Hi, hospitals keep asking us for a self-driving disinfection robot that does a patient room while nobody is in it. It should combine UV-C light, dry peroxide mist and two plasma air cleaners. We expect to build about 300 a year. It's a mid-priced machine: cost matters, but safety and cleaning come first, and big tooling bills won't pay back. We have the usual machine builder's shop and suppliers: castings, electronics assembly, extrusions, machining, moulding, painting and plating, printing, rubber, sheet metal, thermoforming, welding.

It carries nine 25 W T8 UV-C tubes with G13 caps (IEC 60081), which the hospitals stock, and throws light to all sides. One litre of disinfectant, at least 350 g/h of mist, released at 1.65 m or higher. Two hours of full work (480 W) on a 25.6 V battery. On the move it stays under 1.5 m with the tubes covered; at work, under 2.1 m. It parks in charging niches 600 mm wide and weighs less than 100 kg. It drives at 0.6 m/s or more, and copes with 1:12 ramps and 10 mm door sills. With a flat battery a nurse pushes it away, so allow 150 N of push on the handle, and 250 N down when somebody leans on it.

People will walk in on it. The lamps must go out when someone comes near, it must not drive down stairs, and it needs an emergency stop. Nothing that comes down or closes may press on a hand with more than 150 N. It gets wiped with disinfectant every day, so no cables outside. Staff change tubes and filters without tools.

The designer's answer:

**What the brief turns into**

The hard pair is 1.5 m on the move and mist at 1.65 m or higher, so something has to rise. The 600 mm niche limits the footprint, and with it the push that tips the robot. I budget 80 kg, and check the drives at 88 kg with a full tank, in case the budget slips.

**Decisions**

1. **A mast that sinks into the body.** A fixed tower high enough for the mist breaks the travel height. A 550 mm lift gives 1,902 mm raised and 1,352 mm stowed. Three tubes ride in the mast behind open windows, and disappear into the body with it.

2. **Six tubes on two carriers that turn round.** Sliding shutters over fixed lamps need somewhere to park. Beside each 156 mm door opening there is only about 70 mm of free shell before the air cleaner's drawer, and the console closes the other side. So each carrier holds three tubes in front of a mirror, with the door on its back, and turns 180°. The cost is that the rear is lit by the mast alone.

3. **Two driven wheels between three castors.** The base is 540 mm across and 570 mm over the bumpers, which leaves 15 mm a side in the niche even while it turns there. Rigid wheels between castors would hang free at the foot of a ramp: driving forward, 1:12 lifts them 182 × 213 / 395 × 0.083 = 8.1 mm. Both wheels therefore sit in one sprung cradle that drops 12 mm and rises 12.5 mm. A cross bar ties its two arms, so the tower leans on the whole track.

4. **Wheel drive.** The ramp takes 88 × 9.81 × 0.083 = 72 N, a 0.5 m/s² ramp-up 44 N and rolling about 40 N. That is 156 N × 0.075 m / 2 = 5.9 N m a wheel, against 8.1 N m rated. The wheel's shaft runs in two 6004 bearings in the milled arm, so the gearbox carries torque only. The 0.2 N m motor brakes give 0.2 × 30 / 0.075 = 80 N each at the floor. A knob in the skirt opens both by Bowden cable.

5. **A screw that can only push.** A belt lift would need a brake. A Tr12 × 3 screw at about 33% efficiency holds by itself. Lifting 200 N takes 200 × 0.003 / (2π × 0.33) = 0.29 N m of the motor's 0.8, and its driver limits it to that. Two size 15 profile rails guide the mast. It rests on a nut that floats by 23 mm, so a hand underneath bears only the mast's weight, about 115 N when filled. Safety edges in the windows, and a switch that sees the mast lag, block the downward drive.

6. **Carrier drive.** The carriers turn about vertical axes, so the motor works only against friction, inertia and the lead's twist. A worm gearmotor holds them without power. Its driver limits the peak to 3 N m, which is 3 / 0.080 = 38 N at the door's edge.

7. **Nine small atomisers.** Nine vibrating meshes of 45 g/h give 405 g/h, spread round the dome. A pump circulates the liquid past them and back to the tank. Two fans draw air through the head's underside, and a seal round the tray sends it out past the meshes.

8. **Air cleaners.** Air enters through each perforated side, passes plasma module, filter and fan, then the electrics, and leaves at the rear. The filter sits in a drawer held by magnets.

9. **A frame of flat plates.** An 8 mm steel chassis carries the battery low down. Above it come a 5 mm steel floor plate, then an aluminium shelf and top plate joined by a 10 mm column and four 20 × 10 mm posts. Dowels set the top plate over the shelf, since both hold the bearings of screw and carriers.

10. **Guarding people.** Four radars lie in series with the ballasts' enable inputs, so a person or a broken lead puts the lamps out. The front cliff sensors see an edge at least 245 mm ahead of the castor. On the level a stop from 0.7 m/s takes 0.7² / (2 × 1.8) + 0.05 × 0.7 = 0.17 m. Down a 1:12 ramp the brakes leave only 1.0 m/s² and it would take 0.28 m, so there the controller keeps to 0.6 m/s, which needs 0.21 m. Near things and in reverse it creeps at 0.07 m/s, since the bumpers give only 7.5 mm: a stop from 0.1 m/s would need 7.3 on the level, but 9.5 down the ramp. From 0.07 m/s it takes 1.5 mm to switch + 2.1 of delay + 2.4 of braking = 6.0 mm there. The stop button drops the contactor that feeds drives, lamps and mist.

**How 300 a year shapes the pieces**

- Shells, shoulder, deck, console, bowl and dome are vacuum formed in ABS or ASA. They need draft, round corners and trim lines that a router can reach.
- Skirt, hatch and doors curve one way only, so they are cut flat and bent hot.
- Plates, brackets, ducts and mirrors are laser cut, and bent where needed.
- Swing arms, pivot forks and bearing blocks are milled; pivots, wheel shafts, filler neck and cap are turned.
- Only the outlets (2,700 a year), filter drawers and their seats are injection moulded.
- Ribs, hatch lugs and camera bezel are printed in PA12. The tank is rotation moulded in HDPE.

**Bought in**

Wheel gearmotors with brakes, castors, lift and worm motors, rails, screw, battery, computer, lidar, depth camera, ballasts, tubes, plasma modules, fans, pump and atomisers.

**Leads that have to move**

- Each carrier's 7 mm lamp lead drops through a hollow upper pivot. It is untwisted at half open and hangs 600 mm between clips, so it sees 90° / 0.6 m = 150° per metre.
- The mast's leads run in an energy chain. All but that of the lag switch end in one 20-pole plug.
- The head's drain hose runs down the mast and ends over a drip pan.

**Assembly and service**

1. Pin the forks to the cradle, then screw them to the chassis through wide holes, so that they find their line.
2. Add floor plate, shoulder and skirt, then battery and hatch.
3. Build the frame with column and lift; add air cleaners, mast and top plate.
4. Fit front shell, carriers, rear shell, handle, console and deck.
5. Test the head's tray, tank, pump and dome with water on the bench, then mount them. Tubes go in last.

In service the tubes snap into their holders, the filter drawers pull out, and the battery slides out to the rear after its hatch and rear keeper come off.

**Check against the brief**

- Nine tubes, light to all sides: met, with the rear weaker; irradiance to be tested.
- Mist: 405 g/h by rating, leaving at about 1.85 m: met on paper, output to be tested.
- One litre: π × 59² × 94 mm³ = 1.03 l, met.
- Two hours: 25.6 × 40 / 480 = 2.1 h, met when the battery is new, missed once it has lost 6% of its capacity. It needs more cells, unless the buyer allows less with age, which is still to be asked.
- Heights 1,352 and 1,902 mm, at most 570 mm across: met.
- Mass: 80 kg budgeted, 88 kg as heavy case; to be weighed.
- Speed 0.7 m/s: met. Ramp: met for torque and wheel travel, grip to be tested: climbing takes friction of 156 / (313 + 0.375 × 156) = 0.42, and the full braking counted on above 160 / (313 − 0.375 × 160) = 0.63. If wet floors give less, the speed limits must come down. Sill: wheel travel is enough, but from rest a 75 mm castor needs a push of √(37.5² − 27.5²) / 27.5 = 0.93 of its load. Whether grip or a run-up gives that has to be worked out, then tested.
- Push of 150 N: missed when a castor is blocked, to be tested when the robot rolls. Against a blocked castor the robot tips at 88 × 9.81 × 0.195 / 1.082 = 156 N, but at 80 kg already at 141 N. The sprung wheels let the rear castors lift earlier, at an estimated 103 N, or 89 N at 80 kg. Before release the robot needs a support further forward that holds it at 150 N and 80 kg. Its place and its height over the floor have still to be worked out, and tried against a blocked castor, because the robot leans before a support that clears the sills can bear, and on sills and ramps, where it may catch.
- 250 N down on the handle: 125 N × 232 mm / 622 mm³ = 47 MPa of bending at the rear screws, plus 11 N m / 370 mm³ = 30 MPa of twist, together at most 70 MPa. The bar stands that, since 6063-T6 yields at 170. The tipping moment is 22 N m, against 133 from the weight less 57 from the sprung wheels. To be tested, because the 5 mm top plate takes 125 N × 241 mm = 30 N m from each side; its bending there has to be worked out first.
- Hand force: about 115 N from the sinking mast and 38 N from a door, met; to be confirmed by measurement. On fingers hooked under the deck through a window, the window closes as the mast rises, with the lift's force less the mast's weight, which is 115 − 11 = 104 N with an empty tank. A lift of 250 N would press with 146 N there, too near the 150; the limit of 200 N leaves 96 N: met on paper, to be measured too. The screw would hold the fingers fast, so when the lift stalls on its way up, the controller lets the mast down again by 30 mm.
- Lamps out, stairs, emergency stop: provided, to be tested. No outside cables, tool-free tubes and filters: met.
- Daily wiping: not shown. Paint, seals and the bare polycarbonate, acrylic and ABS have to be checked against the hospitals' disinfectants.
- Cost: not costed; parts, tooling and assembly have still to be priced.

Weak spots still open:

- The frame has no fore-and-aft bracing; without its shells the top may sway 8 mm at 150 N. Before release it needs a brace, or proof that the shells hold it.
- The transistors for air fans and plasma modules get only 3.3 V on their gates, which must be checked against their data sheet.
- The edges of mast sleeve and mast mirrors are broken by hand, because these pieces are too long for the tumbler.
- The drawer's front may show slight sink marks.

The model still lacks the support further forward, which is due before release.

design.py (build123d, millimetres) builds the pieces and their assembly, and ends with product, the parts list, where each made piece names the folder of its shop programs. Its other words: bodies: what moves as one, the first standing still; joins: how the copies of a body hold; joints: a tree, each at 0 in the pose drawn; stops: copies that meet at the end of a range; couples: gears, screws, belts and cables; rolls: how it runs on the floor; springs: their two ends; cables: drawn only; order: each copy with the way it comes from, and how far; show: about six seconds of the product at work; along: threaded on before the wire is fixed; yearly: how many are made in a year; spec: the ratings, loads, sizes and flows of such a product; drives: what moves each axis; tools: tool points with their payload; unit: two parts of one bought reducer or screw. Part 1 of 5:

FILE: design.py
"""Hospital disinfection robot: nine UV-C tubes, a dry mist head on a lift, two plasma air cleaners, a two-wheel base."""
import math
from functools import cache

from build123d import *


# The front is -y. Azimuths count from the front toward +x.
PITCH = {3: 0.5, 4: 0.7, 5: 0.8, 6: 1.0, 8: 1.25}  # ISO metric coarse
CLEAR = {3: 3.4, 4: 4.5, 5: 5.5, 6: 6.6, 8: 9.0}  # ISO 273 medium
LEAD_IN = 0.5
EDGE_BREAK = 0.3  # on long cut edges that a hand meets
SIDES = (-1, 1)


def both(points):
    return [(side * x, y) for side in SIDES for x, y in points]


# Covers
WALL = 3
SEAM = 0.5
STRAY, GLUE_LINE, BOND = 0.2, 0.28, 0.1  # what a vacuum-formed wall may stand proud, the gap beside one, and the glue on a face that is formed to size
BASE_R = 270
SKIRT_Z = (42, 186)
SKIRT_SCREWS = (-135, -45, 45, 135)  # under the sensor band
GLIDES, GLIDE_D, GLIDE_H = (-28, 28), 12, 4  # on the skirt's lower edge
BAND_Z, BAND_T = (102, 140), 1
RING_ARC = 359.9  # a rolled ring, closed at its seam
SONARS, SONAR_Z, SONAR_D = (-158, -110, -70, 70, 110, 158), 120, 16
BUMPER_Z, BUMPER_T, BUMPER_ARC = (66, 93), 15, 111
BUMPER_LEADS = (-25, -127)
RANGERS, DOCK_EYES = (-20, 20), (-172, 172)  # they look through the black band
BATTERY_HATCH_ARC, BATTERY_HATCH_Z, HATCH_LUG_ARC, HATCH_LUG_T = 90, 131, 7, 6
HATCH_LID_ARC, HATCH_SCREW_INSET, HATCH_SCREW_Z = BATTERY_HATCH_ARC - 0.2, 1.8, (150, 174)
DOCK_Z, DOCK_AZIMUTHS, MAIN_SWITCH, BRAKE_RELEASE = 163, (174, 186), 114, 128  # charging contacts, main switch and brake release at the rear
SLOT_Z, SLOT_END = (252, 282), 82  # the lidar's slot, and the azimuth of its ends
SHOULDER_LINE = [(BASE_R, SKIRT_Z[1] + SEAM), (BASE_R - 1, 230, 45), (260, SLOT_Z[0], 16), (200, SLOT_Z[0])]
CHIN_LINE = [(99, 222), (98, SLOT_Z[0] - 0.3, 7), (60, SLOT_Z[0] - 0.3)]  # the shoulder swells under the brow
SHOULDER_OPENING = [(-205, -52, 10), (-40, -112, 10), (40, -112, 10), (205, -52, 10), (205, 100, 10), (90, 205, 10), (-90, 205, 10), (-205, 100, 10)]
SHOULDER_SCREWS = [(-160, 160), (160, 160)]
SLOT_POSTS = [(-200, -66), (0, -124), (200, -66)]
LIDAR_Y, LIDAR_D = -222, 54
BODY_R = 222
FLARE_R, FLARE_TOP = 259, 400
RIM_Z, DECK_Z, DECK_EDGE = 1124, 1140, 11
DECK_DRAFT = 1.2
BROW_R, BROW_AT, BROW_BLEND = 105, (0, -168, 240), 30
DOOR_AZIMUTH, DOOR_W, DOOR_Z = 58, 156, (407, 1050)
CLEANER_AZIMUTH = 114
DRAWER_W, DRAWER_Z, DRAWER_SLIT, DRAWER_GRIP = 130, (412, 484), (100, 5), (48, 16)
INTAKE_Z, INTAKE, INTAKE_CORNER, INTAKE_PITCH, INTAKE_D = 560, (104, 112), 24, 7.5, 4.5
REAR_GRILLE_Z, REAR_GRILLE_ROWS, GRILLE_PITCH, GRILLE_SLOT = 445, 24, 12, (46, 5)
REAR_SCREWS = ((140, 180, 220), (140, 220))  # at the shelf and at the top plate
FRONT_SCREW_Z = (545, 770)  # behind the lower panel
DISH_LINE = [(0, 1105), (113, 1105, 8), (141, DECK_Z, 20), (170, DECK_Z)]
DISH_HOLE_R, DISH_SCREWS = 93, 102
# Console
POST_FACE = STRAY - 189  # the frame's front posts
NOSE_Y, NOSE_Z, NOSE_ARC, NOSE_LEAN = -262, 1021, 400, 3.5  # the front at the tongue's lower edge
NOSE_ROOT, NOSE_HALF, NOSE_DRAFT, NOSE_CORNER, NOSE_FOOT = -187, 115, 22, 20, 488
TONGUE_SLOPE, TONGUE_LIP, TONGUE_ROLL = 63, 1032, 40
TONGUE_TRIM = (-183, -237)  # y where the deck's edge leaves the rim, and where it meets the lower edge
PANEL_HALF, PANEL_Z, PANEL_SEAM, PANEL_CORNER = 119, 508, 848, 100
PANEL_SCREWS = [(103, 754), (92, 563)]
RIB_NOTCH = 7
STOP_Z, STOP_CUP_D, STOP_CUP_DEPTH = 1079, 50, 27
BUTTON_Z, BUTTON_HOLE = 949, 19.5
CAMERA_Z, CAMERA_SLOT, CAMERA_BEZEL = 693, (16, 80), (30, 102)
HANDLE_Z, HANDLE_BAR, HANDLE_R, HANDLE_Y, HANDLE_ARC = 1082, (8, 22), 243, 28, 190
HANDLE_SCREWS = (21, 39)  # y of the two screws on each side
HANDLE_BLOCK_Y, HANDLE_BLOCK_T = (1, 53), 24
# Mast and head
MAST_R, SLEEVE_T, MAST_Z = 89, 1.5, (1045, 1647)
WINDOWS, WINDOW_W, WINDOW_Z, EDGE_LIP = (0, 120, 240), 78, (1104, 1572), 10
WINDOW_ARC = 2 * math.degrees(math.asin(WINDOW_W / 2 / MAST_R))
EDGE_R = MAST_R - 9  # the back of the windows' safety edges
HATCH_AZIMUTH, HATCH_Z, HATCH_SIZE = -60, 1603, (62, 36)
PAD_AZIMUTH, PAD_Z = 36, 1570
SLEEVE_SCREWS = (60, 180, 300)
HEAD_R, HEAD_BAND_Z = 201, (1784, 1812)
BOWL_LINE = [(40, MAST_Z[1]), (MAST_R, MAST_Z[1], 5), (MAST_R + 1, 1667, 32), (HEAD_R - 1, 1753, 60), (HEAD_R, HEAD_BAND_Z[0])]
VENT_ROWS, VENT_COUNT, VENT_D = (117, 127, 137, 147, 157), 64, 3.5
HEAD_WAY, HEAD_WAY_D, BOWL_SCREWS = 60, 16, 68
DOME_Z, DOME_FLAT = 1877, 84
DOME_LINE = [(HEAD_R, HEAD_BAND_Z[1]), (HEAD_R - 0.4, 1822, 10), (DOME_FLAT, DOME_Z, 15), (20, DOME_Z)]
OUTLETS, OUTLET_R = (-144, -108, -72, -18, 18, 72, 108, 144, 180), 146
OUTLET_D, OUTLET_H, OUTLET_OFFSET, OUTLET_SEAT, OUTLET_HOLE = 62, 7, 9, 2, 48
CAP_D, CAP_Z, CAP_GROOVE = 140, (1878, 1902), (10, 13)
FILLER_D, FILLER_SCREWS = 50, 44
ATOMISER_EARS, ATOMISER_EAR_Z, ATOMISER_GAP = [(0, -16), (0, 16)], (-8, -6), 3

# Base
CHASSIS_R, CHASSIS_Z = 250, (125, 133)
AXLE_Z, WHEEL_D, WHEEL_W, WHEEL_RATIO = 75, 150, 40, 30
ARM_X, ARM_T, ARM_BOSS, TAIL_Z = 160, 34, 66, (54, 70)
PIVOT_Y, PIVOT_Z, PIVOT_D, PIVOT_EYE = -120, 45, 10, 13  # a low pivot: a force along the floor changes the wheel's load by 0.375 of itself
SPRING_Y, STOP_SLEEVE, BUMP_Y = 58, 80, 18
SPRING_POCKET, SPRING_SPIGOT = (29, 4), (22, 10)  # each spring stands in a pocket of its arm, and round a spigot under the chassis
SPRING_Z, SLEEVE_Z = TAIL_Z[1] - SPRING_POCKET[1], CHASSIS_Z[0] - SPRING_SPIGOT[1] - STOP_SLEEVE
CROSS_BAR, CROSS_BAR_Y, CROSS_BAR_SCREWS = (25, 10), -55, (8, 26)  # ties both arms into one cradle, so that the tower leans on the whole track
ARM_SWING = (-5.63, 6.06)  # the wheels drop 12 mm and rise 12.5: they keep the floor at a sill and at the foot of a ramp
GEARBOX_PCD, WHEEL_PCD, WHEEL_SEAT = 70, 38, 46
WHEEL_BEARING, PIVOT_BEARING, SCREW_BEARING = (20, 42, 12), (15, 28, 7), (8, 22, 7)  # 6004, 6902, 608
WHEEL_FLOAT = 0.25  # end room of the outer rings between the arm's lip and the gearbox's pilot, so that the gearbox seats on its flange
SPRING_D, SPRING_WIRE, SPRING_COILS, SPRING_FREE, SPRING_FITTED = 28, 2.5, 7, 82, CHASSIS_Z[0] - SPRING_Z  # 79 N as fitted, 157 N on each wheel
LUG_T, LUG_W, LUG_GAP, LUG_BRIDGE, LUG_THREAD = 10, 32, 37, 20, 14  # a forked lug for each arm: 0.55 of float beside each bush
LUG_SPAN, LUG_SCREWS, PIN_FLOAT = LUG_GAP + 2 * LUG_T, [(x, side * 9) for x in (4, 22) for side in SIDES], 0.8
CASTORS, CASTOR_D, CASTOR_H, CASTOR_TRAIL = [(0, -197), (-60, 198), (60, 198)], 75, 100, 15  # as far out as they can swivel inside the skirt
CASTOR_PLATE, CASTOR_HOLES, CASTOR_BEAM_W = (72, 70), (52, 50), 100
CASTOR_PLATE_T, FRONT_TREADS, REAR_TREADS = 3, (26, 46), (8, 28)
BASE_POSTS, POST_D = both([(130, -150), (185, 115)]), 20
BATTERY, BATTERY_Y = (340, 290, 52), 20  # unplugged and with its rear keeper off, it slides out through the hatch
KEEPER_SCREWS = both([(18, 13)])
BRACKET_REACH, BRACKET_DROP, BRACKET_T = 31, 19, 3
SPEAKER_AT, WHEEL_WAYS = (-60, -170), both([(95, -140)])
BATTERY_WAY, SWITCH_WAY = (0, 178), (191, 85)
CLIFF_SENSORS, CLIFF_R, CLIFF_DIP, CLIFF_EYE_Z = (-30, 0, 30), 233, 30, 130  # they look down through the black band, at the floor 493 from the middle
CLIFF_BRACKET, CLIFF_SEAT, CLIFF_BOLTS = (48, 22, 25), 15, both([(14, 14)])  # width, foot and leg; the sensor's place up the leg
REAR_CLIFF_Y, SENSOR_FEET = 242, both([(17, 0)])
FLOOR_Z, FLOOR_R = (244, 249), 244  # the plate that carries the body
FLOOR_POSTS = both([(190, -30), (98, 165)])
LOOM_WAYS, LOOM_WAY = [*both([(53, 94)]), (0, -99)], (46, 24)
LIDAR_SCREWS = both([(33, LIDAR_Y + 8)])
DRIVER_AT, POWER_AT, CONTACTOR_AT, FUSE_AT, RELAY_AT = (-112, 20), (112, 20), (0, 5), (10, -58), (-100, -46)
POWER_BOARD, CONTROL_BOARD, MIST_BOARD, BOARD_T, BOARD_EDGE, BOARD_GAP = (110, 80), (120, 100), (100, 56), 1.6, 5, 8
SLOT_WALL = [(-237, -36), (-226, -72, 3), (-45, -136, 3), (45, -136, 3), (226, -72, 3), (237, -36)]
# Frame and lift
SHELF_Z, SHELF_R, TOP_Z, TOP_R = (392, 397), 215, (1055, 1060), 216
COLUMN_W, COLUMN_Y, COLUMN_SCREWS = 156, (156, 166), (-62, -25, 25, 62)
POST, FRONT_POST_X, SIDE_POST_X = (20, 10), 97.5, 208  # the side posts back the seam of the shells
TRAY_Y, TRAY_Z, TRAY_SCREW_Z, COMPUTER_Z = POST_FACE + POST[1], (520, 920), (600, 900), 842
STROKE, LEAD, SCREW_Y, LIFT_MOTOR_Z = 550, 3, 108, SHELF_Z[0] - 64
RAIL_X, RAIL_Z, RAIL_HOLES = 45, (400, 1052), range(426, 1040, 40)
CARRIAGE_Y, CARRIAGE_Z, CARRIAGE_W, BLOCK_Z = (132, 140), (957, MAST_Z[0]), 132, (979, 1023)
FOOT_T, CHEEK_T, CHEEK_X, CHEEK_SCREW_Y, CHEEK_SCREW_Z = 8, 10, 23, (100, 122), (978, 1018)
BUFFERS, LIMIT_Z = both([(54, 136)]), (420, 1032)
NUT_FLANGE, NUT_PINS, NUT_PIN, NUT_PLAY = (34, 44, 12), [(-9, -15), (9, 15)], (6, 35), 0.75  # the mast only rests on the nut, which floats on two ISO 7379 shoulder screws
NUT_FLOAT, NUT_SWITCH = NUT_PIN[1] - NUT_FLANGE[2], (sum(CHEEK_SCREW_Y) / 2, MAST_Z[0] - FOOT_T - 8)  # the switch stands abreast of the screw, where the nut's turning leaves its gap alone
COUPLING_SEAT, DOWEL_X, DOWEL = 6, 44, (4, 12)
DOWEL_TIGHT, DOWEL_SLIP = 3.98, 4.02  # reamed
DOWEL_SLOT = (6, 4.04)  # milled
CHAIN_AZIMUTH, CHAIN_R, CHAIN_H, CHAIN_END, CHAIN_BACK = -127, 50, 12, (30, 12), 13  # the energy chain; each end stands CHAIN_BACK off its bracket
LOOP_Z, CHAIN_TOP, GUIDE_FOOT, GUIDE_SCREW_Z = 765, MAST_Z[0] - 36, 450, (480, 750)  # the chain's fixed and moving end, and its guide
LOOM_AT, LOOM_Z, LOOM_TAB, LOOM_WAY_D = (-102, 130), 800, (40, 36), 28  # the mast's loom plugs in from above, beside the chain's fixed end
PAN_LINE, PAN_DRAIN = [(20, SHELF_Z[1] + BOND), (83, SHELF_Z[1] + BOND, 8), (97, SHELF_Z[1] + BOND + 17)], (-20, 52)
BALLAST, BALLAST_X, BALLAST_Z, CONTROL_Z = (40, 240, 28), (-50, 0, 50), 572, 850
# Room air comes in by the perforated sides and goes down through plasma module, filter and fan; cleaned, it passes the electrics and leaves by the rear grille.
DUCT_R, DUCT_HALF, DUCT_TOP, FAN_R, DUCT_SEAL_T = (135, 209), 56, 680, 172, 8
DUCT_FOOT, DUCT_FOOT_AT = (16, 24), (67, -189)  # a foot on each side wall, and its screw
DUCT_LIP, DUCT_BEAD = (10, 0.6), (1.5, 0.5)
AIR_FAN, MIST_FAN = (80, 41, 71.5), (60, 25, 50)  # size, depth (the first with its guard), holes
FILTER_OPENING, DRAWER_SEAT, PLASMA, PLASMA_Z = (94, 54), (104, 70), (104, 60), (495, 665)
PARTITION_R, DRAWER_SEAL_W = FAN_R + 33, 7
DRAWER_BACK = DUCT_R[0] + 1.8  # only its magnets touch the duct: the 0.8 mm between them leave room for the gate's vestige
FILTER, DRAWER_FILLET = (100, 60, 44), 1  # the filter lies between the fillets of the drawer's floor
HANDLE_BOLT_X = 195
PRESENCE_SENSORS, PRESENCE_R = (-148, -18, 18, 148), 190  # radars of 140 degrees each, which look through the shells
TOP_WAYS, TOP_WAY_D, LEAD_WAY_D, HEAD_HOLE_D = both([(42, 188), (150, 100)]), 28, 16, 20  # holes for grommets
# Lamps and their carriers
TUBE_D, TUBE_L, TUBE_PIN, HOLDER_H = 26, 437.4, 7.1, 12  # T8 with G13 caps, the longest that IEC 60081 allows
HOLDER_Z = 438 / 2 + HOLDER_H  # from a tube's middle to each holder's base
CARRIER_R, CARRIER_Z, PLATE_T, PLATE_R = 178, 726, 6, 77
PLATE_Z = 303  # from the carrier's middle to each end plate
DOOR_ARC, DOOR_GAP = 38.6, (4, 6)
LAMP_X, LAMP_Y, MIRROR_Y, BAR_X, SENSOR_R = (-55, 0, 55), -24, -6, 27.5, 62
PIVOT_BLOCK_T, PIVOT_FLOAT, PEG_R, PIN_ANGLE = 20, 1, 42, 10
LAMP_WAY, PIVOT_BORE, LINER_BORE = (11, PLATE_Z - 40), 11, 9
LAMP_PLUG, LAMP_PLUG_Z, PLUG_FEET = (40, 26, 16), -267, both([(12, -19)])
PLUG_PLATE, PLUG_PLATE_Z, BAR_HALF = (2 * BAR_X + 10, 62, 3), -265, 5
LAMP_LEAD_D, CLIP_EYE, CLIP_REACH, CLIP_Z, LEAD_POST_Y, LEAD_POST_H = 7, 5, 11, -242, -55, 42
WORM_HOLES, PIVOT_SCREWS = [(-35, -15), (-35, 15), (13, -15), (13, 15)], [(-12, -10.5), (0, -16), (12, -10.5)]
MAST_LAMP_R, MAST_LAMP_Z, SPINE_R, SPINE_PORT, DISC_T = 62, 1336, (41, 52), 44, 10
MIRROR_SCREWS, GUARD_AT = both([(26, 1219), (26, 1447)]), (27, 70)
# Inside the head
HEAD_TRAY_Z, HEAD_TRAY_R, CLAMP_Z, TANK_R = (1750, 1754), 184, (1869, DOME_Z - WALL), 62
TANK_PAD, TANK_NECK, NECK_GASKET = 4, (55, 11), 0.8  # the foam pad and the gasket as squeezed
TANK_Z = HEAD_TRAY_Z[1] + TANK_PAD
TANK_H = CLAMP_Z[0] - TANK_Z
TRAY_DRAIN, HOOD_GAP, HOOD_EAVES, HOOD_T = (-95, -55), 30, 8, 2
LINER_R = HEAD_R - WALL - 0.17
TANK_PORTS, TANK_PORT_D = [(30, 17), (-20, 82), (150, 24)], 12  # outlet, return and level switch: azimuth, height
NECK_RING, NECK_GROOVE, NECK_RING_Z = (45, 2.5), 3.3, CLAMP_Z[0] - 6 - DOME_Z
HEAD_FANS, PUMP_AT, MIST_AT, HEAD_HOLE, AIR_SENSOR_AT = both([(128, 0)]), (0, -112), (0, 122), (-78, 62), (-105, 105)

# Standard parts
CAP_HEAD = {3: (5.5, 3, 2.5), 4: (7, 4, 3), 5: (8.5, 5, 4), 6: (10, 6, 5)}  # ISO 4762: diameter, height, key
BUTTON_HEAD = {3: (5.7, 1.65, 2), 4: (7.6, 2.2, 2.5)}  # ISO 7380
HEXAGON = {3: 5.5, 4: 7, 5: 8}
BATTERY_SOCKETS = [(56, BATTERY[1] / 2, 26), (-56, BATTERY[1] / 2, 26)]
LIGHT_Z, SEAL_LIP = (88, 96), 1.5

# Sockets, from each board's middle
POWER_SOCKETS = {"work": (-47, 9), "wheels": (-47, 23), "return": (-47, -6), "live": (-38, -31), "left ballast": (-34, 31), "mast ballast": (-21, 31), "right ballast": (-8, 31), "control": (10, 31),
                 "rear light": (30, 31), "front light": (40, 31), "coil": (47, 14), "relay": (47, -6), "computer": (37, -26)}
CONTROL_SOCKETS = {"power": (-52, 12), "head": (52, 12), "bus": (22, -38), "lift": (-22, -38), "low switch": (0, -38), "high switch": (0, 40), "mast ballast": (-10, -38), "nut switch": (14, 40), "window edges": (-14, 40),
                   **{f"{hand} {name}": (-side * x, y) for hand, side in (("left", -1), ("right", 1)) for name, x, y in (
                       ("sonars", 30, -38), ("ballast", 38, -38), ("worm", 46, -38), ("fan", 54, -28), ("plasma", 53, -12), ("presence", 28, 40), ("inner switch", 38, 40), ("outer switch", 46, 40))}}
MIST_SOCKETS = {"supply": (-44, 2), "left fan": (-36, 22), "air sensor": (-24, 22), "light": (-10, 22), "level": (12, 22), "pump": (24, 22), "right fan": (36, 22), "atomisers": (0, -22)}
BEND = 3.3  # cable diameters
RED, BLACK, GREY, WHITE, ORANGE, YELLOW, BLUE, VIOLET = (f"{colour} rubber" for colour in ("red", "black", "grey", "white", "orange", "yellow", "blue", "#6a3d9a"))
PAIR, HOSE = (RED, BLACK), "clear"

UP = (Align.CENTER, Align.CENTER, Align.MIN)
DOWN = (Align.CENTER, Align.CENTER, Align.MAX)
FLIP = Rot(180, 0, 0)


def sin(angle):
    return math.sin(math.radians(angle))


def cos(angle):
    return math.cos(math.radians(angle))


def tan(angle):
    return math.tan(math.radians(angle))


def around(azimuth, radius):
    return (radius * sin(azimuth), -radius * cos(azimuth))


def radial(azimuth, radius, z):
    """A place on an upright cylinder: its z points outward, its y up."""
    return Rot(0, 0, azimuth) * Pos(0, -radius, z) * Rot(90, 0, 0)


def level(points, z, under=False):
    """Places on a level face, looking up or, under it, down."""
    return [Pos(x, y, z) * (FLIP if under else Pos()) for x, y in points]


def grid(dx, dy, x=0, y=0):
    return [(x + i * dx / 2, y + j * dy / 2) for i in SIDES for j in SIDES]


def ring(radius, count, start=0):
    return [around(start + 360 * k / count, radius) for k in range(count)]


def each(parents, places):
    return [parent * place for parent in parents for place in places]


def outline(points):
    """A polygon; a third number rounds that corner."""
    with BuildSketch() as shape:
        Polygon(*[p[:2] for p in points], align=None)
        for p in points:
            if len(p) > 2 and p[2] > 0:
                fillet(shape.vertices().sort_by_distance((p[0], p[1], 0))[0], p[2])
    return shape.sketch


def beside(points, gap):
    """The line that runs gap to the left of a rounded polyline."""
    ways = [(Vector(*b[:2]) - Vector(*a[:2])).normalized() for a, b in zip(points, points[1:])]
    line = []
    for p, a, b in zip(points, [ways[0], *ways], [*ways, ways[-1]]):
        shift = Vector(-a.Y - b.Y, a.X + b.X) * (gap / (1 + a.dot(b)))
        radius = p[2] - math.copysign(1, a.cross(b).Z) * gap if len(p) > 2 else 0
        line.append((p[0] + shift.X, p[1] + shift.Y, radius))
    return line


def strip(points, thickness):
    """The section of a sheet that lies to the left of a rounded polyline."""
    return outline([*points, *beside(points, thickness)[::-1]])


def turned(points):
    """A solid of revolution about z from (radius, z) corners."""
    section = outline(points)
    with BuildPart() as solid:
        with BuildSketch(Plane.XZ):
            add(section)
        revolve(axis=Axis.Z)
    return solid.part


def filled(line):
    """The solid between a (radius, z) line and the axis."""
    return turned([(0, line[0][1]), *line, (0, line[-1][1])])


def rolled(radius, thickness, low, high, arc, middle=0):
    """A curved strip inside radius, arc degrees long about the azimuth middle."""
    with BuildPart() as band:
        with BuildSketch(Plane.XZ.rotated((0, 0, middle - 90 - arc / 2))):
            with Locations((radius - thickness / 2, (low + high) / 2)):
                Rectangle(thickness, high - low)
        revolve(axis=Axis.Z, revolution_arc=arc)
    return band.part


def height_of(span):
    return span[1] - span[0]


def holes(places, diameter, depth):
    """Holes that run from each place along its -z."""
    with Locations(*places):
        Cylinder(diameter / 2, depth, align=DOWN, mode=Mode.SUBTRACT)


def tapped(places, size, depth):
    """Blind threads, with the core hole three pitches deeper."""
    holes(places, size, depth)
    holes(places, round(size - PITCH[size], 1), depth + 3 * PITCH[size])


def sunk(places, size, depth):
    """Clearance holes with countersinks for ISO 10642 heads."""
    holes(places, CLEAR[size], depth)
    with Locations(*[place * Pos(0, 0, 0.5) for place in places]):
        Cone(size / 2, 1.12 * size + 0.5, 0.62 * size + 0.5, align=DOWN, mode=Mode.SUBTRACT)


def body_solid(inset=0, low=SLOT_Z[0], high=RIM_Z - SEAM):
    """The body with its flared foot, inset from the outside."""
    flare = ((FLARE_R - BODY_R) ** 2 + (FLARE_TOP - SLOT_Z[0]) ** 2) / (2 * (FLARE_R - BODY_R))
    foot = BODY_R + flare - math.sqrt((flare + inset) ** 2 - (FLARE_TOP - low) ** 2)
    with BuildPart() as body:
        with BuildSketch(Plane.XZ):
            with BuildLine():
                Polyline((BODY_R - inset, FLARE_TOP), (BODY_R - inset, high), (0, high), (0, low), (foot, low))
                TangentArc((BODY_R - inset, FLARE_TOP), (foot, low), tangent=(0, -1))
            make_face()
        revolve(axis=Axis.Z)
    return body.part


@cache
def browed_solid(inset=0):
    """The body with the brow over the lidar blended into its flare."""
    body = body_solid(inset, low=SLOT_Z[0] - 4, high=RIM_Z + 4)
    with BuildPart() as brow:
        with Locations(BROW_AT):
            Sphere(BROW_R - inset, rotation=(0, 0, 90))
        split(bisect_by=Plane.XY.offset(SLOT_Z[0] - 4))
        add(body)
        crease = [e for e in brow.edges() if e.geom_type == GeomType.BSPLINE and e.center().Y < BROW_AT[1]]
        fillet(crease, BROW_BLEND + inset)
    return brow.part


def door_opening():
    return outline([(x, z, 5) for x, z in ((-DOOR_W / 2, DOOR_Z[0]), (DOOR_W / 2, DOOR_Z[0]), (DOOR_W / 2, DOOR_Z[1]), (-DOOR_W / 2, DOOR_Z[1]))])


def slot_end():
    """How far the lidar slot's end lies beside the door's middle."""
    return (FLARE_R - 8) * sin(SLOT_END - DOOR_AZIMUTH)


def console_openings():
    """What the console hides in the front shell: ways for the stop button, the lit button, the camera and the panel's ribs."""
    notch = outline([(-141, RIM_Z + 8), (-109, 1098, 8), (-70, 915, 20), (70, 915, 20), (109, 1098, 8), (141, RIM_Z + 8)])
    with BuildSketch() as openings:
        add(notch)
        with Locations((0, CAMERA_Z)):
            RectangleRounded(50, 104, 8)
        with Locations(*both(PANEL_SCREWS)):
            Circle(7.5)
    return openings.sketch


def make_front_shell():
    skin, room, door, openings = browed_solid(), browed_solid(WALL), door_opening(), console_openings()
    with BuildPart() as shell:
        add(skin)
        add(room, mode=Mode.SUBTRACT)
        with Locations((0, -SEAM / 2, SLOT_Z[0])):
            Box(600, 300, RIM_Z - SEAM - SLOT_Z[0], align=(Align.CENTER, Align.MAX, Align.MIN), mode=Mode.INTERSECT)
        for side in SIDES:
            with BuildSketch(Plane(radial(side * DOOR_AZIMUTH, 90, 0))):
                add(door)
                with Locations((side * (slot_end() - 200), SLOT_Z[1] - 25)):
                    RectangleRounded(400, 50, 5)  # the lidar's slot
            extrude(amount=300, mode=Mode.SUBTRACT)
        with BuildSketch(Plane.XZ.offset(150)):
            add(openings)
        extrude(amount=100, mode=Mode.SUBTRACT)
        holes([radial(0, BODY_R + 1, z) for z in FRONT_SCREW_Z], CLEAR[4], 6)
    return shell.part


def grille(low, rows):
    with BuildSketch() as slots:
        with Locations(*[(side * (GRILLE_SLOT[0] / 2 + 3), low + k * GRILLE_PITCH) for side in SIDES for k in range(rows)]):
            SlotOverall(*GRILLE_SLOT)
    return slots.sketch


def drawer_mouth():
    with BuildSketch() as mouth:
        with Locations((0, sum(DRAWER_Z) / 2)):
            RectangleRounded(DRAWER_W, height_of(DRAWER_Z), 4)
    return mouth.sketch


def intake_holes():
    """Staggered holes that fill a rounded patch over the drawer."""
    spots = [((i + j % 2 / 2) * INTAKE_PITCH, j * INTAKE_PITCH * sin(60)) for j in range(-9, 10) for i in range(-9, 10)]
    return [(x, INTAKE_Z + z) for x, z in spots if math.hypot(*(max(abs(v) - size / 2 + INTAKE_CORNER, 0) for v, size in zip((x, z), INTAKE))) < INTAKE_CORNER - INTAKE_D / 2]


def handle_notch(side):
    """Runs from a handle block to the seam, so that the rear shell draws off; seen square to the air cleaner."""
    end = (BODY_R - WALL) * sin(90 + math.degrees(math.asin(HANDLE_BLOCK_Y[1] / (BODY_R - WALL))) - CLEANER_AZIMUTH) + 1.5
    with BuildSketch() as notch:
        with Locations((side * (end - 32), HANDLE_Z)):
            RectangleRounded(64, HANDLE_BLOCK_T + 1.5, 2.1)
    return notch.sketch


def rear_screws(radius):
    return [radial(a, radius, z) for row, z in zip(REAR_SCREWS, (SHELF_Z[1] + BRACKET_DROP, TOP_Z[0] - BRACKET_DROP)) for a in row]


def handle_screws(x):
    """The four handle screws' axes, x from the middle."""
    return [Pos(side * x, y, HANDLE_Z) * Rot(0, side * 90, 0) for side in SIDES for y in HANDLE_SCREWS]


def make_rear_shell():
    skin, room, mouth, notches = body_solid(), body_solid(WALL), drawer_mouth(), [handle_notch(side) for side in SIDES]
    outlet = grille(REAR_GRILLE_Z, REAR_GRILLE_ROWS)
    with BuildPart() as shell:
        add(skin)
        add(room, mode=Mode.SUBTRACT)
        split(bisect_by=Plane.XZ.offset(-SEAM / 2), keep=Keep.BOTTOM)
        for side, notch in zip(SIDES, notches):
            with BuildSketch(Plane(radial(side * CLEANER_AZIMUTH, 150, 0))):
                add([mouth, notch])
                with Locations(*intake_holes()):
                    Circle(INTAKE_D / 2)
            extrude(amount=100, mode=Mode.SUBTRACT)
        with BuildSketch(Plane(radial(180, 150, 0))):
            add(outlet)
        extrude(amount=100, mode=Mode.SUBTRACT)
        holes(rear_screws(BODY_R + 1), CLEAR[3], 6)
    return shell.part


def nose_face(z):
    """The place on the console's front at height z: its z points out of the face."""
    return Pos(0, NOSE_Y + (NOSE_Z - z) * tan(NOSE_LEAN), z) * Rot(90 + NOSE_LEAN, 0, 0)


@cache
def nose_solid(inset=0):
    """The console's outside, inset: a U with drafted sides under a crowned, leaning front."""
    half, foot = NOSE_HALF - inset / cos(NOSE_DRAFT), NOSE_FOOT + inset / cos(NOSE_DRAFT)
    back = 12 * tan(NOSE_DRAFT)
    root = outline([(-half - back, foot - back, half + back - 4), (half + back, foot - back, half + back - 4), (half + back, 1200), (-half - back, 1200)])
    with BuildPart() as nose:
        with BuildSketch(Plane.XZ.offset(-NOSE_ROOT - 12)):
            add(root)
        extrude(amount=110, taper=NOSE_DRAFT)
        with Locations(nose_face(800) * Pos(0, 0, -NOSE_ARC) * Rot(90, 0, 0)):
            Cylinder(NOSE_ARC - inset, 1000, mode=Mode.INTERSECT)
        front = nose.faces().filter_by(GeomType.CYLINDER).sort_by(SortBy.AREA)[-1]
        fillet([e for e in front.edges() if e.center().Z < 1100], NOSE_CORNER - inset)
    return nose.part


def panel_outline():
    return outline([(-PANEL_HALF, PANEL_Z, PANEL_CORNER), (PANEL_HALF, PANEL_Z, PANEL_CORNER), (PANEL_HALF, RIM_Z), (-PANEL_HALF, RIM_Z)])


@cache
def console_skin():
    """Both grey panels as one wall, with the lip that lies on the front shell."""
    skin, room, edge = nose_solid(), nose_solid(WALL), panel_outline()
    with BuildPart() as console:
        with Locations((0, 0, 450)):
            Cylinder(BODY_R + STRAY + WALL, 700, align=UP)
        add(skin)
        add(room, mode=Mode.SUBTRACT)
        Cylinder(BODY_R + STRAY, 1300, align=UP, mode=Mode.SUBTRACT)
        with BuildSketch(Plane.XZ.offset(150)):
            add(edge)
        extrude(amount=150, mode=Mode.INTERSECT)
    return console.part


def under_deck(drop=0):
    """All that lies under the deck's trimmed edge."""
    section = outline([(300, RIM_Z - drop), (TONGUE_TRIM[0] + drop / 2, RIM_Z - drop, 12), (TONGUE_TRIM[1] + drop / 2, NOSE_Z - drop, 26), (-300, NOSE_Z - drop), (-300, 400), (300, 400)])
    with BuildPart() as below:
        with BuildSketch(Plane.YZ):
            add(section)
        extrude(amount=300, both=True)
    return below.part


def make_upper_panel():
    skin, below = console_skin(), under_deck(SEAM)
    with BuildPart() as panel:
        add(skin)
        add(below, mode=Mode.INTERSECT)
        split(bisect_by=Plane.XY.offset(PANEL_SEAM + SEAM))
        holes([nose_face(BUTTON_Z) * Pos(0, 0, 1)], BUTTON_HOLE, 6)
    return panel.part


def panel_screws(y):
    return [Pos(x, y, z) * Rot(90, 0, 0) for x, z in both(PANEL_SCREWS)]


def make_lower_panel():
    skin = console_skin()
    with BuildPart() as panel:
        add(skin)
        split(bisect_by=Plane.XY.offset(PANEL_SEAM - SEAM), keep=Keep.BOTTOM)
        with BuildSketch(Plane.XZ.offset(150)):
            with Locations((0, CAMERA_Z)):
                SlotOverall(CAMERA_BEZEL[1], CAMERA_BEZEL[0], rotation=90)
        extrude(amount=150, mode=Mode.SUBTRACT)
        holes(panel_screws(-260), 9, 80)
    return panel.part


def deck_edge(y):
    """The height of the deck's edge along the sides of the nose."""
    return NOSE_Z + (RIM_Z - NOSE_Z) * (y - TONGUE_TRIM[1]) / (TONGUE_TRIM[0] - TONGUE_TRIM[1])


def deck_plan(inset=0, low=NOSE_Z, draft=0):
    """The deck's edge from above: the body's circle and the console's nose; with draft, its sides carried down to low."""
    root, tip = NOSE_ROOT + 30, NOSE_Y - 10
    half = [NOSE_HALF + ((deck_edge(y) - low) * tan(draft) - inset) / cos(NOSE_DRAFT) + (y - NOSE_ROOT) * tan(NOSE_DRAFT) for y in (root, tip)]
    front, rim = ((z - low) * tan(draft) - inset for z in (NOSE_Z, RIM_Z))
    with BuildSketch() as plan:
        Polygon((-half[0], root), (-half[1], tip), (half[1], tip), (half[0], root), align=None)
        with Locations((0, NOSE_Y + NOSE_ARC)):
            Circle(NOSE_ARC + front, mode=Mode.INTERSECT)
        fillet(plan.vertices().group_by(Axis.Y)[0], NOSE_CORNER + front)
        Circle(BODY_R + rim)
        fillet([v for v in plan.vertices() if abs(v.Y - NOSE_ROOT) < 8], 12 - rim)
    return plan.sketch


@cache
def deck_solid(inset=0):
    """The deck, its dish and the tongue that slopes down over the console."""
    roll = NOSE_ARC - (DECK_Z - TONGUE_LIP) / tan(TONGUE_SLOPE)
    crown = filled(beside([(NOSE_ARC + 60 / tan(TONGUE_SLOPE), TONGUE_LIP - 60), (roll, DECK_Z, TONGUE_ROLL), (100, DECK_Z)], inset))
    dish_line = beside(DISH_LINE, -inset)
    dish = turned([*dish_line, (dish_line[-1][0], DECK_Z + 5), (0, DECK_Z + 5)])
    plan = deck_plan(inset, NOSE_Z - 20, DECK_DRAFT)
    with BuildPart() as deck:
        with BuildSketch(Plane.XY.offset(NOSE_Z - 20)):
            add(plan)
        extrude(amount=150, taper=DECK_DRAFT)
        with Locations((0, NOSE_Y + NOSE_ARC)):
            add(crown, rotation=(0, 0, 90), mode=Mode.INTERSECT)
        tops = [f for f in deck.faces() if f.normal_at().Z > 0.1]
        shared = [e for f in tops for e in f.edges()]
        fillet([e for e in shared if sum(e.is_same(other) for other in shared) == 1], DECK_EDGE - inset)
        add(dish, mode=Mode.SUBTRACT)
    return deck.part


def stop_place():
    """The tongue's face at the stop button."""
    return Pos(0, NOSE_Y + (STOP_Z - TONGUE_LIP) / tan(TONGUE_SLOPE), STOP_Z) * Rot(TONGUE_SLOPE, 0, 0)


def dish_room():
    return filled([(DISH_LINE[-1][0], DISH_LINE[0][1] - 10), (DISH_LINE[-1][0], DECK_Z)])


def make_deck():
    skin, room, below = deck_solid(), deck_solid(WALL), under_deck() - dish_room()
    with BuildPart() as deck:
        add(skin)
        add(room, mode=Mode.SUBTRACT)
        add(below, mode=Mode.SUBTRACT)
        holes([Pos(0, 0, DECK_Z)], 2 * DISH_HOLE_R, 60)
        holes(level(ring(DISH_SCREWS, 4, 45), DISH_LINE[0][1] + 1), CLEAR[4], 6)
        holes([stop_place() * Pos(0, 0, 1)], STOP_CUP_D, 8)
    return deck.part


def make_stop_cup():
    rim = STOP_CUP_D / 2 - 0.05
    return turned([(11.15, -STOP_CUP_DEPTH - 3), (rim - LEAD_IN, -STOP_CUP_DEPTH - 3), (rim, -STOP_CUP_DEPTH - 3 + LEAD_IN), (rim, 0), (rim - 1, 0), (rim - 2.5, -2), (rim - 2.5, -STOP_CUP_DEPTH), (11.15, -STOP_CUP_DEPTH)])


def make_button_bezel():
    """The shield-shaped light ring round the start button."""
    with BuildPart() as bezel:
        with BuildSketch():
            RegularPolygon(28, 3, rotation=-90)
            fillet(vertices(), 11)
            Circle(BUTTON_HOLE / 2, mode=Mode.SUBTRACT)
        extrude(amount=2)
    return bezel.part


def camera_place():
    return Pos(0, nose_face(CAMERA_Z).position.Y, CAMERA_Z) * Rot(90, 0, 0)


def make_camera_bezel():
    """A funnel from the lower panel's face to the camera's window."""
    face = camera_place().inverse() * nose_face(CAMERA_Z)
    with BuildPart() as bezel:
        with BuildSketch(Plane.XY.offset(-9)):
            SlotOverall(CAMERA_BEZEL[1] - 0.3, CAMERA_BEZEL[0] - 0.3, rotation=90)
        extrude(amount=14)
        split(bisect_by=Plane(face), keep=Keep.BOTTOM)
        with BuildSketch(Plane.XY.offset(-4)):
            SlotOverall(CAMERA_SLOT[1], CAMERA_SLOT[0], rotation=90)
        with BuildSketch(Plane.XY.offset(4)):
            SlotOverall(CAMERA_BEZEL[1] - 2, CAMERA_BEZEL[0] - 2, rotation=90)
        loft(mode=Mode.SUBTRACT)
        with BuildSketch(Plane.XY.offset(-4)):
            SlotOverall(CAMERA_SLOT[1], CAMERA_SLOT[0], rotation=90)
        extrude(amount=-5, mode=Mode.SUBTRACT)
        with BuildSketch(Plane.XY.offset(-6)):
            SlotOverall(CAMERA_SLOT[1] + 6.4, CAMERA_SLOT[0] + 6.4, rotation=90)
        extrude(amount=-3, mode=Mode.SUBTRACT)  # the window's seat
    return bezel.part


def make_camera_window():
    with BuildPart() as window:
        with BuildSketch():
            SlotOverall(CAMERA_SLOT[1] + 6, CAMERA_SLOT[0] + 6, rotation=90)
        extrude(amount=2)
    return window.part


def dock_places(radius):
    return [radial(a, radius, DOCK_Z) for a in DOCK_AZIMUTHS]


def skirt_screws():
    return [radial(a, BASE_R, CHASSIS_Z[0] - BRACKET_DROP) for a in SKIRT_SCREWS]


def hatch_opening():
    return rolled(BASE_R + 2, 7, BATTERY_HATCH_Z, SKIRT_Z[1] + 1, BATTERY_HATCH_ARC, 180)


def make_skirt():
    band, opening = rolled(BASE_R, WALL, *SKIRT_Z, RING_ARC), hatch_opening()
    with BuildPart() as skirt:
        add(band)
        add(opening, mode=Mode.SUBTRACT)
        holes([radial(a, BASE_R + 1, SONAR_Z) for a in SONARS + RANGERS + DOCK_EYES], SONAR_D + 0.2, 6)
        holes([radial(a, BASE_R + 1, CLIFF_EYE_Z) for a in CLIFF_SENSORS], SONAR_D, 6)
        holes([radial(a, BASE_R + 1, sum(BUMPER_Z) / 2) for a in BUMPER_LEADS], 8, 6)
        holes([radial(a, BASE_R + 1, DOCK_Z) for a in (MAIN_SWITCH, BRAKE_RELEASE)], 20.5, 6)
        sunk(skirt_screws(), 3, 5)
    return skirt.part


def hatch_screws(radius):
    return [radial(180 + side * (BATTERY_HATCH_ARC / 2 - HATCH_SCREW_INSET), radius, z) for side in SIDES for z in HATCH_SCREW_Z]


def make_battery_hatch():
    lid = rolled(BASE_R, WALL, BATTERY_HATCH_Z + SEAM, SKIRT_Z[1], HATCH_LID_ARC, 180)
    with BuildPart() as hatch:
        add(lid)
        holes(dock_places(BASE_R + 1), 14.5, 6)
        holes(hatch_screws(BASE_R + 1), CLEAR[3], 6)
    return hatch.part


def make_hatch_band():
    """Carries the black band on across the hatch."""
    return rolled(BASE_R + BAND_T, BAND_T, BATTERY_HATCH_Z + SEAM, BAND_Z[1], HATCH_LID_ARC, 180)


def make_hatch_lug():
    """Half of it is bonded behind the skirt, and the hatch is screwed to the other half; turned over, it serves the other side."""
    half = height_of(HATCH_SCREW_Z) / 2
    pad = rolled(BASE_R - WALL, HATCH_LUG_T, -half - 9, half + 9, HATCH_LUG_ARC)
    with BuildPart() as lug:
        add(pad)
        holes([radial(HATCH_SCREW_INSET, BASE_R, side * half) for side in SIDES], 2.3, 12)  # pilot holes for ST2.9
    return lug.part


def make_sensor_band():
    band, opening = rolled(BASE_R + BAND_T, BAND_T, *BAND_Z, RING_ARC), hatch_opening()
    with BuildPart() as window:
        add(band)
        add(opening, mode=Mode.SUBTRACT)
        holes([radial(a, BASE_R + 2, SONAR_Z) for a in SONARS], SONAR_D + 0.4, 4)
    return window.part


def make_bumper():
    section = outline([(BASE_R, BUMPER_Z[0]), (BASE_R + BUMPER_T, BUMPER_Z[0], 4), (BASE_R + BUMPER_T, BUMPER_Z[1], 4), (BASE_R, BUMPER_Z[1])])
    with BuildPart() as bumper:
        with BuildSketch(Plane.XZ.rotated((0, 0, -90 - BUMPER_ARC / 2))):
            add(section)
        revolve(axis=Axis.Z, revolution_arc=BUMPER_ARC)
    return bumper.part


def make_skirt_glide():
    """Its slot takes the skirt's edge at z = 0."""
    button = filled([(1, -GLIDE_H), (GLIDE_D / 2, -GLIDE_H, 3.5), (GLIDE_D / 2, 0), (3, 3)])
    with BuildPart() as glide:
        add(button)
        Box(GLIDE_D, WALL + 0.2, 3, align=UP, mode=Mode.SUBTRACT)
    return glide.part


def shoulder_solid(inset=0, below=0):
    rim = filled(beside([(BASE_R + below / 44, SHOULDER_LINE[0][1] - below), *SHOULDER_LINE[1:]], inset))
    chin = filled(beside(CHIN_LINE, inset))
    with BuildPart() as shoulder:
        add(rim)
        with Locations(BROW_AT[:2]):
            add(chin)
    return shoulder.part


def make_shoulder():
    skin, room, opening = shoulder_solid(), shoulder_solid(WALL, 4), outline(SHOULDER_OPENING)
    with BuildPart() as shoulder:
        add(skin)
        add(room, mode=Mode.SUBTRACT)
        with BuildSketch(Plane.XY.offset(SLOT_Z[0])):
            add(opening)
            with Locations((0, LIDAR_Y)):
                Circle(LIDAR_D / 2 + 1)
        extrude(amount=-6, mode=Mode.SUBTRACT)
        holes(level(SHOULDER_SCREWS + SLOT_POSTS, SLOT_Z[0]), CLEAR[4], 4)
    return shoulder.part


def make_handle():
    bar = rolled(HANDLE_R + HANDLE_BAR[0] / 2, HANDLE_BAR[0], HANDLE_Z - HANDLE_BAR[1] / 2, HANDLE_Z + HANDLE_BAR[1] / 2, HANDLE_ARC, 180)
    with BuildPart() as handle:
        with Locations((0, HANDLE_Y)):
            add(bar)
        sunk(handle_screws(HANDLE_R + HANDLE_BAR[0] / 2 - 0.3), 5, 10)
    return handle.part


def sleeve_screws(radius):
    return [radial(a, radius, MAST_Z[0] + 5) for a in SLEEVE_SCREWS]


def mast_sleeve_as_cut():
    tube = rolled(MAST_R, SLEEVE_T, *MAST_Z, RING_ARC, -15)
    cuts = [rolled(MAST_R + 1, 4, *WINDOW_Z, WINDOW_ARC, a) for a in WINDOWS]
    cuts.append(rolled(MAST_R + 1, 4, HATCH_Z - HATCH_SIZE[1] / 2 + 3, HATCH_Z + HATCH_SIZE[1] / 2 - 3, math.degrees((HATCH_SIZE[0] - 6) / MAST_R), HATCH_AZIMUTH))
    with BuildPart() as sleeve:
        add(tube)
        add(cuts, mode=Mode.SUBTRACT)
        holes(sleeve_screws(MAST_R + 1), CLEAR[3], 4)
    return sleeve.part


def make_mast_sleeve():
    """The top edge is broken, and the windows' edges on both faces: hands pass them to change the tubes. The seam at the rear is butt-welded and dressed flush."""
    tube = mast_sleeve_as_cut()
    with BuildPart() as sleeve:
        add(tube)
        skins = sleeve.faces().sort_by(SortBy.AREA)[-2:]
        windows = [e for skin in skins for rim in skin.inner_wires() if rim.length > height_of(WINDOW_Z) for e in rim.edges()]
        chamfer([*windows, *skins[-1].edges().group_by(Axis.Z)[-1]], EDGE_BREAK)
    return sleeve.part

def make_mast_hatch():
    """A lid over the mast's plug; two U-shaped arms snap 0.75 behind the sleeve, and their ramps let go when it is prised."""
    lid = rolled(MAST_R + 1.2, 1.2, -HATCH_SIZE[1] / 2, HATCH_SIZE[1] / 2, math.degrees(HATCH_SIZE[0] / MAST_R))
    edge, inside = HATCH_SIZE[1] / 2 - 3.15, MAST_R - SLEEVE_T - 0.25
    arm = strip([(inside + 1.1, edge - 0.4), (inside - 0.9, edge + 0.9), (inside - 8, edge - 0.8, 2.2), (inside - 8, edge - 5.6, 2.2), (MAST_R + 0.5, edge - 5.6)], 1.4)
    arms, arc = [arm, mirror(arm, Plane.XZ)], 26
    with BuildPart() as hatch:
        add(lid)
        with BuildSketch(Plane.XZ.rotated((0, 0, -90 - arc / 2))):
            add(arms)
        revolve(axis=Axis.Z, revolution_arc=arc)
    return hatch.part


def make_mast_pad():
    """A glide pad beside a window, where the mast sinks through the wiper."""
    return rolled(MAST_R + 1, 1, -5, 5, 12)


def make_window_edge():
    """A switch strip under the top edge of a window. It covers the lamp bracket's edge, and leads it by 5 mm as the window sinks past the deck."""
    top, inside, back = WINDOW_Z[1], MAST_R - SLEEVE_T, EDGE_R
    section = outline([(back, top - EDGE_LIP, 3), (MAST_R, top - EDGE_LIP, 3), (MAST_R, top), (inside, top), (inside, top + 8), (back, top + 8)])
    with BuildPart() as edge:
        with BuildSketch(Plane.XZ.rotated((0, 0, -90 - (WINDOW_ARC - 1) / 2))):
            add(section)
        revolve(axis=Axis.Z, revolution_arc=WINDOW_ARC - 1)
    return edge.part


def vent_height(radius):
    """The bowl's outside at a row of intake holes."""
    (r0, z0, _), (r1, z1, _) = BOWL_LINE[2:4]
    return z0 + (radius - r0) * (z1 - z0) / (r1 - r0)


def make_bowl():
    skin = filled(BOWL_LINE)
    room = filled(beside([*BOWL_LINE[:-1], (HEAD_R + 0.1, HEAD_BAND_Z[0] + 3)], WALL))
    with BuildPart() as bowl:
        add(skin)
        add(room, mode=Mode.SUBTRACT)
        holes(level([around(HATCH_AZIMUTH, HEAD_WAY)], MAST_Z[1] + 5), HEAD_WAY_D, 6)
        holes(level(ring(BOWL_SCREWS, 3), MAST_Z[1] + 5), CLEAR[5], 6)
        holes([at for r in VENT_ROWS for at in level(ring(r, VENT_COUNT, 180 / VENT_COUNT), vent_height(r) + 7)], VENT_D, 10)
    return bowl.part


def make_status_band():
    return rolled(HEAD_R, WALL, HEAD_BAND_Z[0] + STRAY, HEAD_BAND_Z[1] - STRAY, RING_ARC)


def outlet_places():
    """The nine flat seats on the dome."""
    (r0, z0, _), (r1, z1, _) = DOME_LINE[1:3]
    slope = math.degrees(math.atan2(z1 - z0, r0 - r1))
    return [Rot(0, 0, a) * Pos(0, -OUTLET_R, z0 + (r0 - OUTLET_R) * tan(slope)) * Rot(slope, 0, 0) * Pos(0, 0, OUTLET_SEAT) for a in OUTLETS]


def dome_solid(inset=0, below=0, proud=0):
    """All of it but the outlets' seats may stand proud."""
    cone = filled(beside([(HEAD_R + below / 25, HEAD_BAND_Z[1] - below), *DOME_LINE[1:]], inset - proud))
    top = OUTLET_D / 2 + 1.5 - inset * tan(15) + proud
    seat = filled([(top + 6 / tan(30), -6), (top, 0, 2 * WALL - inset), (5, 0)])
    with BuildPart() as dome:
        add(cone)
        with Locations(*[at * Pos(0, 0, -inset) for at in outlet_places()]):
            add(seat)
    return dome.part


def make_dome():
    skin, room = dome_solid(), dome_solid(WALL, 3)
    with BuildPart() as dome:
        add(skin)
        add(room, mode=Mode.SUBTRACT)
        holes(outlet_places(), OUTLET_HOLE, 6)
        holes([Pos(0, 0, DOME_Z)], FILLER_D + 1, 6)
        holes(level(ring(FILLER_SCREWS, 4, 45), DOME_Z), CLEAR[4], 6)
    return dome.part


def outlet_room():
    return filled([(OUTLET_D / 2 - 2, 0), (OUTLET_D / 2 - 2.3, OUTLET_H - 2, 1), (5, OUTLET_H - 2)])


def make_outlet():
    """A cap whose two bosses stand the atomiser off: the carrier air sweeps over the mesh and out of the orifice, and three more jets run beside it."""
    skin, room = filled([(OUTLET_D / 2, 0), (OUTLET_D / 2 - 0.4, OUTLET_H, 2.5), (5, OUTLET_H)]), outlet_room()
    with BuildPart() as outlet:
        add(skin)
        add(room, mode=Mode.SUBTRACT)
        with Locations((OUTLET_OFFSET, 0, OUTLET_H - 2)):
            Cone(6, 7.5, 2, align=UP, mode=Mode.SUBTRACT)
            with Locations(*ATOMISER_EARS):
                Cone(2.9, 3.05, ATOMISER_GAP - ATOMISER_EAR_Z[1], align=DOWN)
            with Locations(*level(ATOMISER_EARS, ATOMISER_EAR_Z[1] - ATOMISER_GAP)):
                Cone(1.15, 1.05, ATOMISER_GAP - ATOMISER_EAR_Z[1], align=UP, mode=Mode.SUBTRACT)  # pilot holes for ST2.9
        holes(level([(-12, 0), (-8, 10), (-8, -10)], OUTLET_H), 3, 2)
    return outlet.part


def make_filler_cap():
    """M60 x 2 inside, with a relief; the 2 mm hole vents the tank, and the groove round its side is a grip."""
    r, h, (low, high) = CAP_D / 2, height_of(CAP_Z), CAP_GROOVE
    return turned([(r - 5, 0), (r, 0), (r, low), (r - 1.8, low), (r - 1.8, high), (r, high), (r, h, 4), (1, h), (1, h - 4), (30.5, h - 4), (30.5, h - 8), (30, h - 8), (30, 8), (31, 7), (r - 5, 7)])


def plate(shape, low, high):
    with BuildPart() as slab:
        with BuildSketch(Plane.XY.offset(low)):
            add(shape)
        extrude(amount=high - low)
    return slab.part


def drive_places():
    """Each swing arm's inner face on the axle: z points outward."""
    return [Pos(side * ARM_X, 0, AXLE_Z) * Rot(0, side * 90, 0) for side in SIDES]


def pivot_places():
    """Each swing arm's inner face on its pivot: z points outward."""
    return [Pos(0, PIVOT_Y, PIVOT_Z - AXLE_Z) * at for at in drive_places()]


def cross_bar_screws():
    return level(both([(ARM_X + x, CROSS_BAR_Y) for x in CROSS_BAR_SCREWS]), AXLE_Z - ARM_BOSS / 2 - CROSS_BAR[1], True)


def cliff_brackets():
    return [Rot(0, 0, a) * Pos(0, -CLIFF_R, CHASSIS_Z[1]) for a in CLIFF_SENSORS]


def cliff_seat():
    """On a cliff bracket's leg: z points along the beam."""
    return Rot(90 + CLIFF_DIP, 0, 0) * Pos(0, CLIFF_SEAT)


def cliff_places():
    """Three that look ahead, and one that looks straight down behind the rear castors."""
    return each(cliff_brackets(), [cliff_seat()]) + level([(0, REAR_CLIFF_Y)], CHASSIS_Z[0], True)


def lug_places():
    """Each fork's middle on the pivot: its x points outward, its y up."""
    return [Pos(side * (ARM_X + ARM_T / 2), PIVOT_Y, PIVOT_Z) * Rot(0, 0, 90 - side * 90) * Rot(90, 0, 0) for side in SIDES]


def lug_screws(z):
    """On a fork, at the height z over the floor."""
    return facing(LUG_SCREWS, z - PIVOT_Z, True)


def spring_points():
    return both([(ARM_X + ARM_T / 2, SPRING_Y)])


def castor_screws():
    return [p for x, y in CASTORS for p in grid(*CASTOR_HOLES, x, y)]


def keeper_places():
    """Round the battery, each with its y pointing away from it; the last is the rear one."""
    x, y = BATTERY[0] / 2 + 0.3, BATTERY[1] / 2 + 0.3
    return [Pos(*at, CHASSIS_Z[1]) * Rot(0, 0, turn) for at, turn in (((0, BATTERY_Y - y), 180), ((-x, -10), 90), ((x, -10), -90), ((0, BATTERY_Y + y), 0))]


def board_holes(size, at=(0, 0)):
    return grid(size[0] - 2 * BOARD_EDGE, size[1] - 2 * BOARD_EDGE, *at)


def make_chassis():
    top, depth = CHASSIS_Z[1], height_of(CHASSIS_Z)
    with BuildPart() as chassis:
        with BuildSketch(Plane.XY.offset(CHASSIS_Z[0])):
            Circle(CHASSIS_R)
            with Locations(*both([(ARM_X + ARM_T + 40, 0)])):
                RectangleRounded(82, WHEEL_D - 6, 6, mode=Mode.SUBTRACT)
            with Locations(*WHEEL_WAYS):
                RectangleRounded(32, 20, 6, mode=Mode.SUBTRACT)
            with Locations(SPEAKER_AT):
                Circle(22, mode=Mode.SUBTRACT)
            with Locations(around(MAIN_SWITCH - 2, CHASSIS_R)):
                RectangleRounded(60, 40, 6, rotation=MAIN_SWITCH, mode=Mode.SUBTRACT)  # the main switch passes here as the skirt goes on
            with Locations(around(BRAKE_RELEASE, CHASSIS_R)):
                RectangleRounded(24, 36, 4, rotation=BRAKE_RELEASE, mode=Mode.SUBTRACT)  # and the brake release here
        extrude(amount=depth)
        holes(level(BASE_POSTS, top), CLEAR[5], depth)
        holes(each(lug_places(), lug_screws(top)), CLEAR[6], depth)  # wide, so that the forks find their line
        sunk(level(castor_screws(), top), 6, depth)
        holes(level(spring_points(), top), 6, depth)
        holes(each(cliff_places()[-1:], level(SENSOR_FEET, 0)), 3, depth)
        holes(each(cliff_brackets(), level(CLIFF_BOLTS, 0)), 4, depth)
        holes(each(keeper_places(), level(KEEPER_SCREWS, 0)) + level([around(a, BASE_R - WALL - BRACKET_REACH) for a in SKIRT_SCREWS], top), 5, depth)
    return chassis.part


def spring_pocket(up=1):
    """Its mouth on an arm: x points up on the left one, and down on the right."""
    return Pos(up * (TAIL_Z[1] - AXLE_Z), SPRING_Y, ARM_T / 2) * Rot(0, up * 90, 0)


def make_swing_arm():
    """The left one; its x points up. Carries the gearbox on its inner face and both wheel bearings behind a lip."""
    half, eye, (low, high), tip = ARM_BOSS / 2, PIVOT_Z - AXLE_Z, (z - AXLE_Z for z in TAIL_Z), SPRING_Y + 18
    nose = [(-half, PIVOT_Y + 28, 15), (eye - PIVOT_EYE, PIVOT_Y + PIVOT_EYE, 12), (eye - PIVOT_EYE, PIVOT_Y - PIVOT_EYE, 12), (eye + PIVOT_EYE, PIVOT_Y - PIVOT_EYE, 12)]
    side = outline([*nose, (half, -half, 10), (half, half, 8), (high, half, 9), (high, tip, 1), (low, tip, 3), (low, half + 9, 9), (-half, half - 3, 8)])
    with BuildPart() as arm:
        with BuildSketch():
            add(side)
        extrude(amount=ARM_T)
        holes([Pos(0, 0, ARM_T - 3 + WHEEL_FLOAT)], WHEEL_BEARING[1], ARM_T)
        holes([Pos(0, 0, ARM_T)], WHEEL_BEARING[1] - 6, 3)
        Cone(WHEEL_BEARING[1] / 2 + LEAD_IN, WHEEL_BEARING[1] / 2, LEAD_IN, align=UP, mode=Mode.SUBTRACT)
        holes(level(ring(GEARBOX_PCD / 2, 4, 45), ARM_T), CLEAR[5], ARM_T)
        holes([Pos(eye, PIVOT_Y, ARM_T)], 12, ARM_T)
        holes([Pos(high, SPRING_Y + 1, ARM_T / 2) * Rot(0, 90, 0)], 17, high - low)
        holes([spring_pocket()], *SPRING_POCKET)
        tapped([Pos(-half, CROSS_BAR_Y, z) * Rot(0, -90, 0) for z in CROSS_BAR_SCREWS], 6, 12)
    return arm.part


def make_right_swing_arm():
    left = make_swing_arm()
    with BuildPart() as arm:
        add(left)
        mirror(about=Plane.YZ, mode=Mode.REPLACE)
    return arm.part


def make_cross_bar():
    """Its length runs along z."""
    with BuildPart() as bar:
        Box(CROSS_BAR[1], CROSS_BAR[0], 2 * (ARM_X + ARM_T))
        holes([Pos(CROSS_BAR[1] / 2, 0, at.position.X) * Rot(0, 90, 0) for at in cross_bar_screws()], CLEAR[6], CROSS_BAR[1])
    return bar.part


def wheel_shaft_line():
    journal = WHEEL_BEARING[0] / 2 + 0.005
    return [(6.5, 3), (journal - LEAD_IN, 3), (journal, 3.5), (journal, 5.7), (9.5, 5.7), (9.5, 7), (journal, 7), (journal, ARM_T - 3), (12.5, ARM_T - 3), (12.5, WHEEL_SEAT - 8), (24, WHEEL_SEAT - 8), (24, WHEEL_SEAT), (12.48, WHEEL_SEAT), (12.48, WHEEL_SEAT + 5.5), (12, WHEEL_SEAT + 6), (8.5, WHEEL_SEAT + 6), (8.5, 27), (6, 27), (6, 3.5)]


def make_wheel_shaft():
    """Hollow, with a DIN 6885 keyway for the gearbox's 12 mm shaft and a DIN 471 groove."""
    blank = turned(wheel_shaft_line())
    with BuildPart() as shaft:
        add(blank)
        Box(7.8, 4, 27, align=(Align.MIN, Align.CENTER, Align.MIN), mode=Mode.SUBTRACT)
        holes(level(ring(WHEEL_PCD / 2, 4, 45), WHEEL_SEAT), 5, 8)
    return shaft.part


def lug_eye():
    """The mouth of a fork's outer eye."""
    return Pos(LUG_SPAN / 2, 0, 0) * Rot(0, 90, 0)


def make_pivot_lug():
    """A fork in one piece: its top and ears are milled in one set-up, and both eyes are reamed in line."""
    top = CHASSIS_Z[0] - PIVOT_Z
    right = [(LUG_GAP / 2, top - LUG_BRIDGE, 8), (LUG_GAP / 2, -PIVOT_EYE, 2), (LUG_SPAN / 2, -PIVOT_EYE, 2), (LUG_SPAN / 2, top, 1)]
    fork = outline([*right, *[(-x, y, r) for x, y, r in right[::-1]]])
    with BuildPart() as lug:
        with BuildSketch():
            add(fork)
        extrude(amount=LUG_W / 2, both=True)
        holes([lug_eye()], PIVOT_D, LUG_SPAN)
        with Locations(lug_eye()):
            Cone(PIVOT_D / 2, PIVOT_D / 2 + LEAD_IN, LEAD_IN, align=DOWN, mode=Mode.SUBTRACT)
        tapped(lug_screws(CHASSIS_Z[0]), 5, LUG_THREAD)
    return lug.part
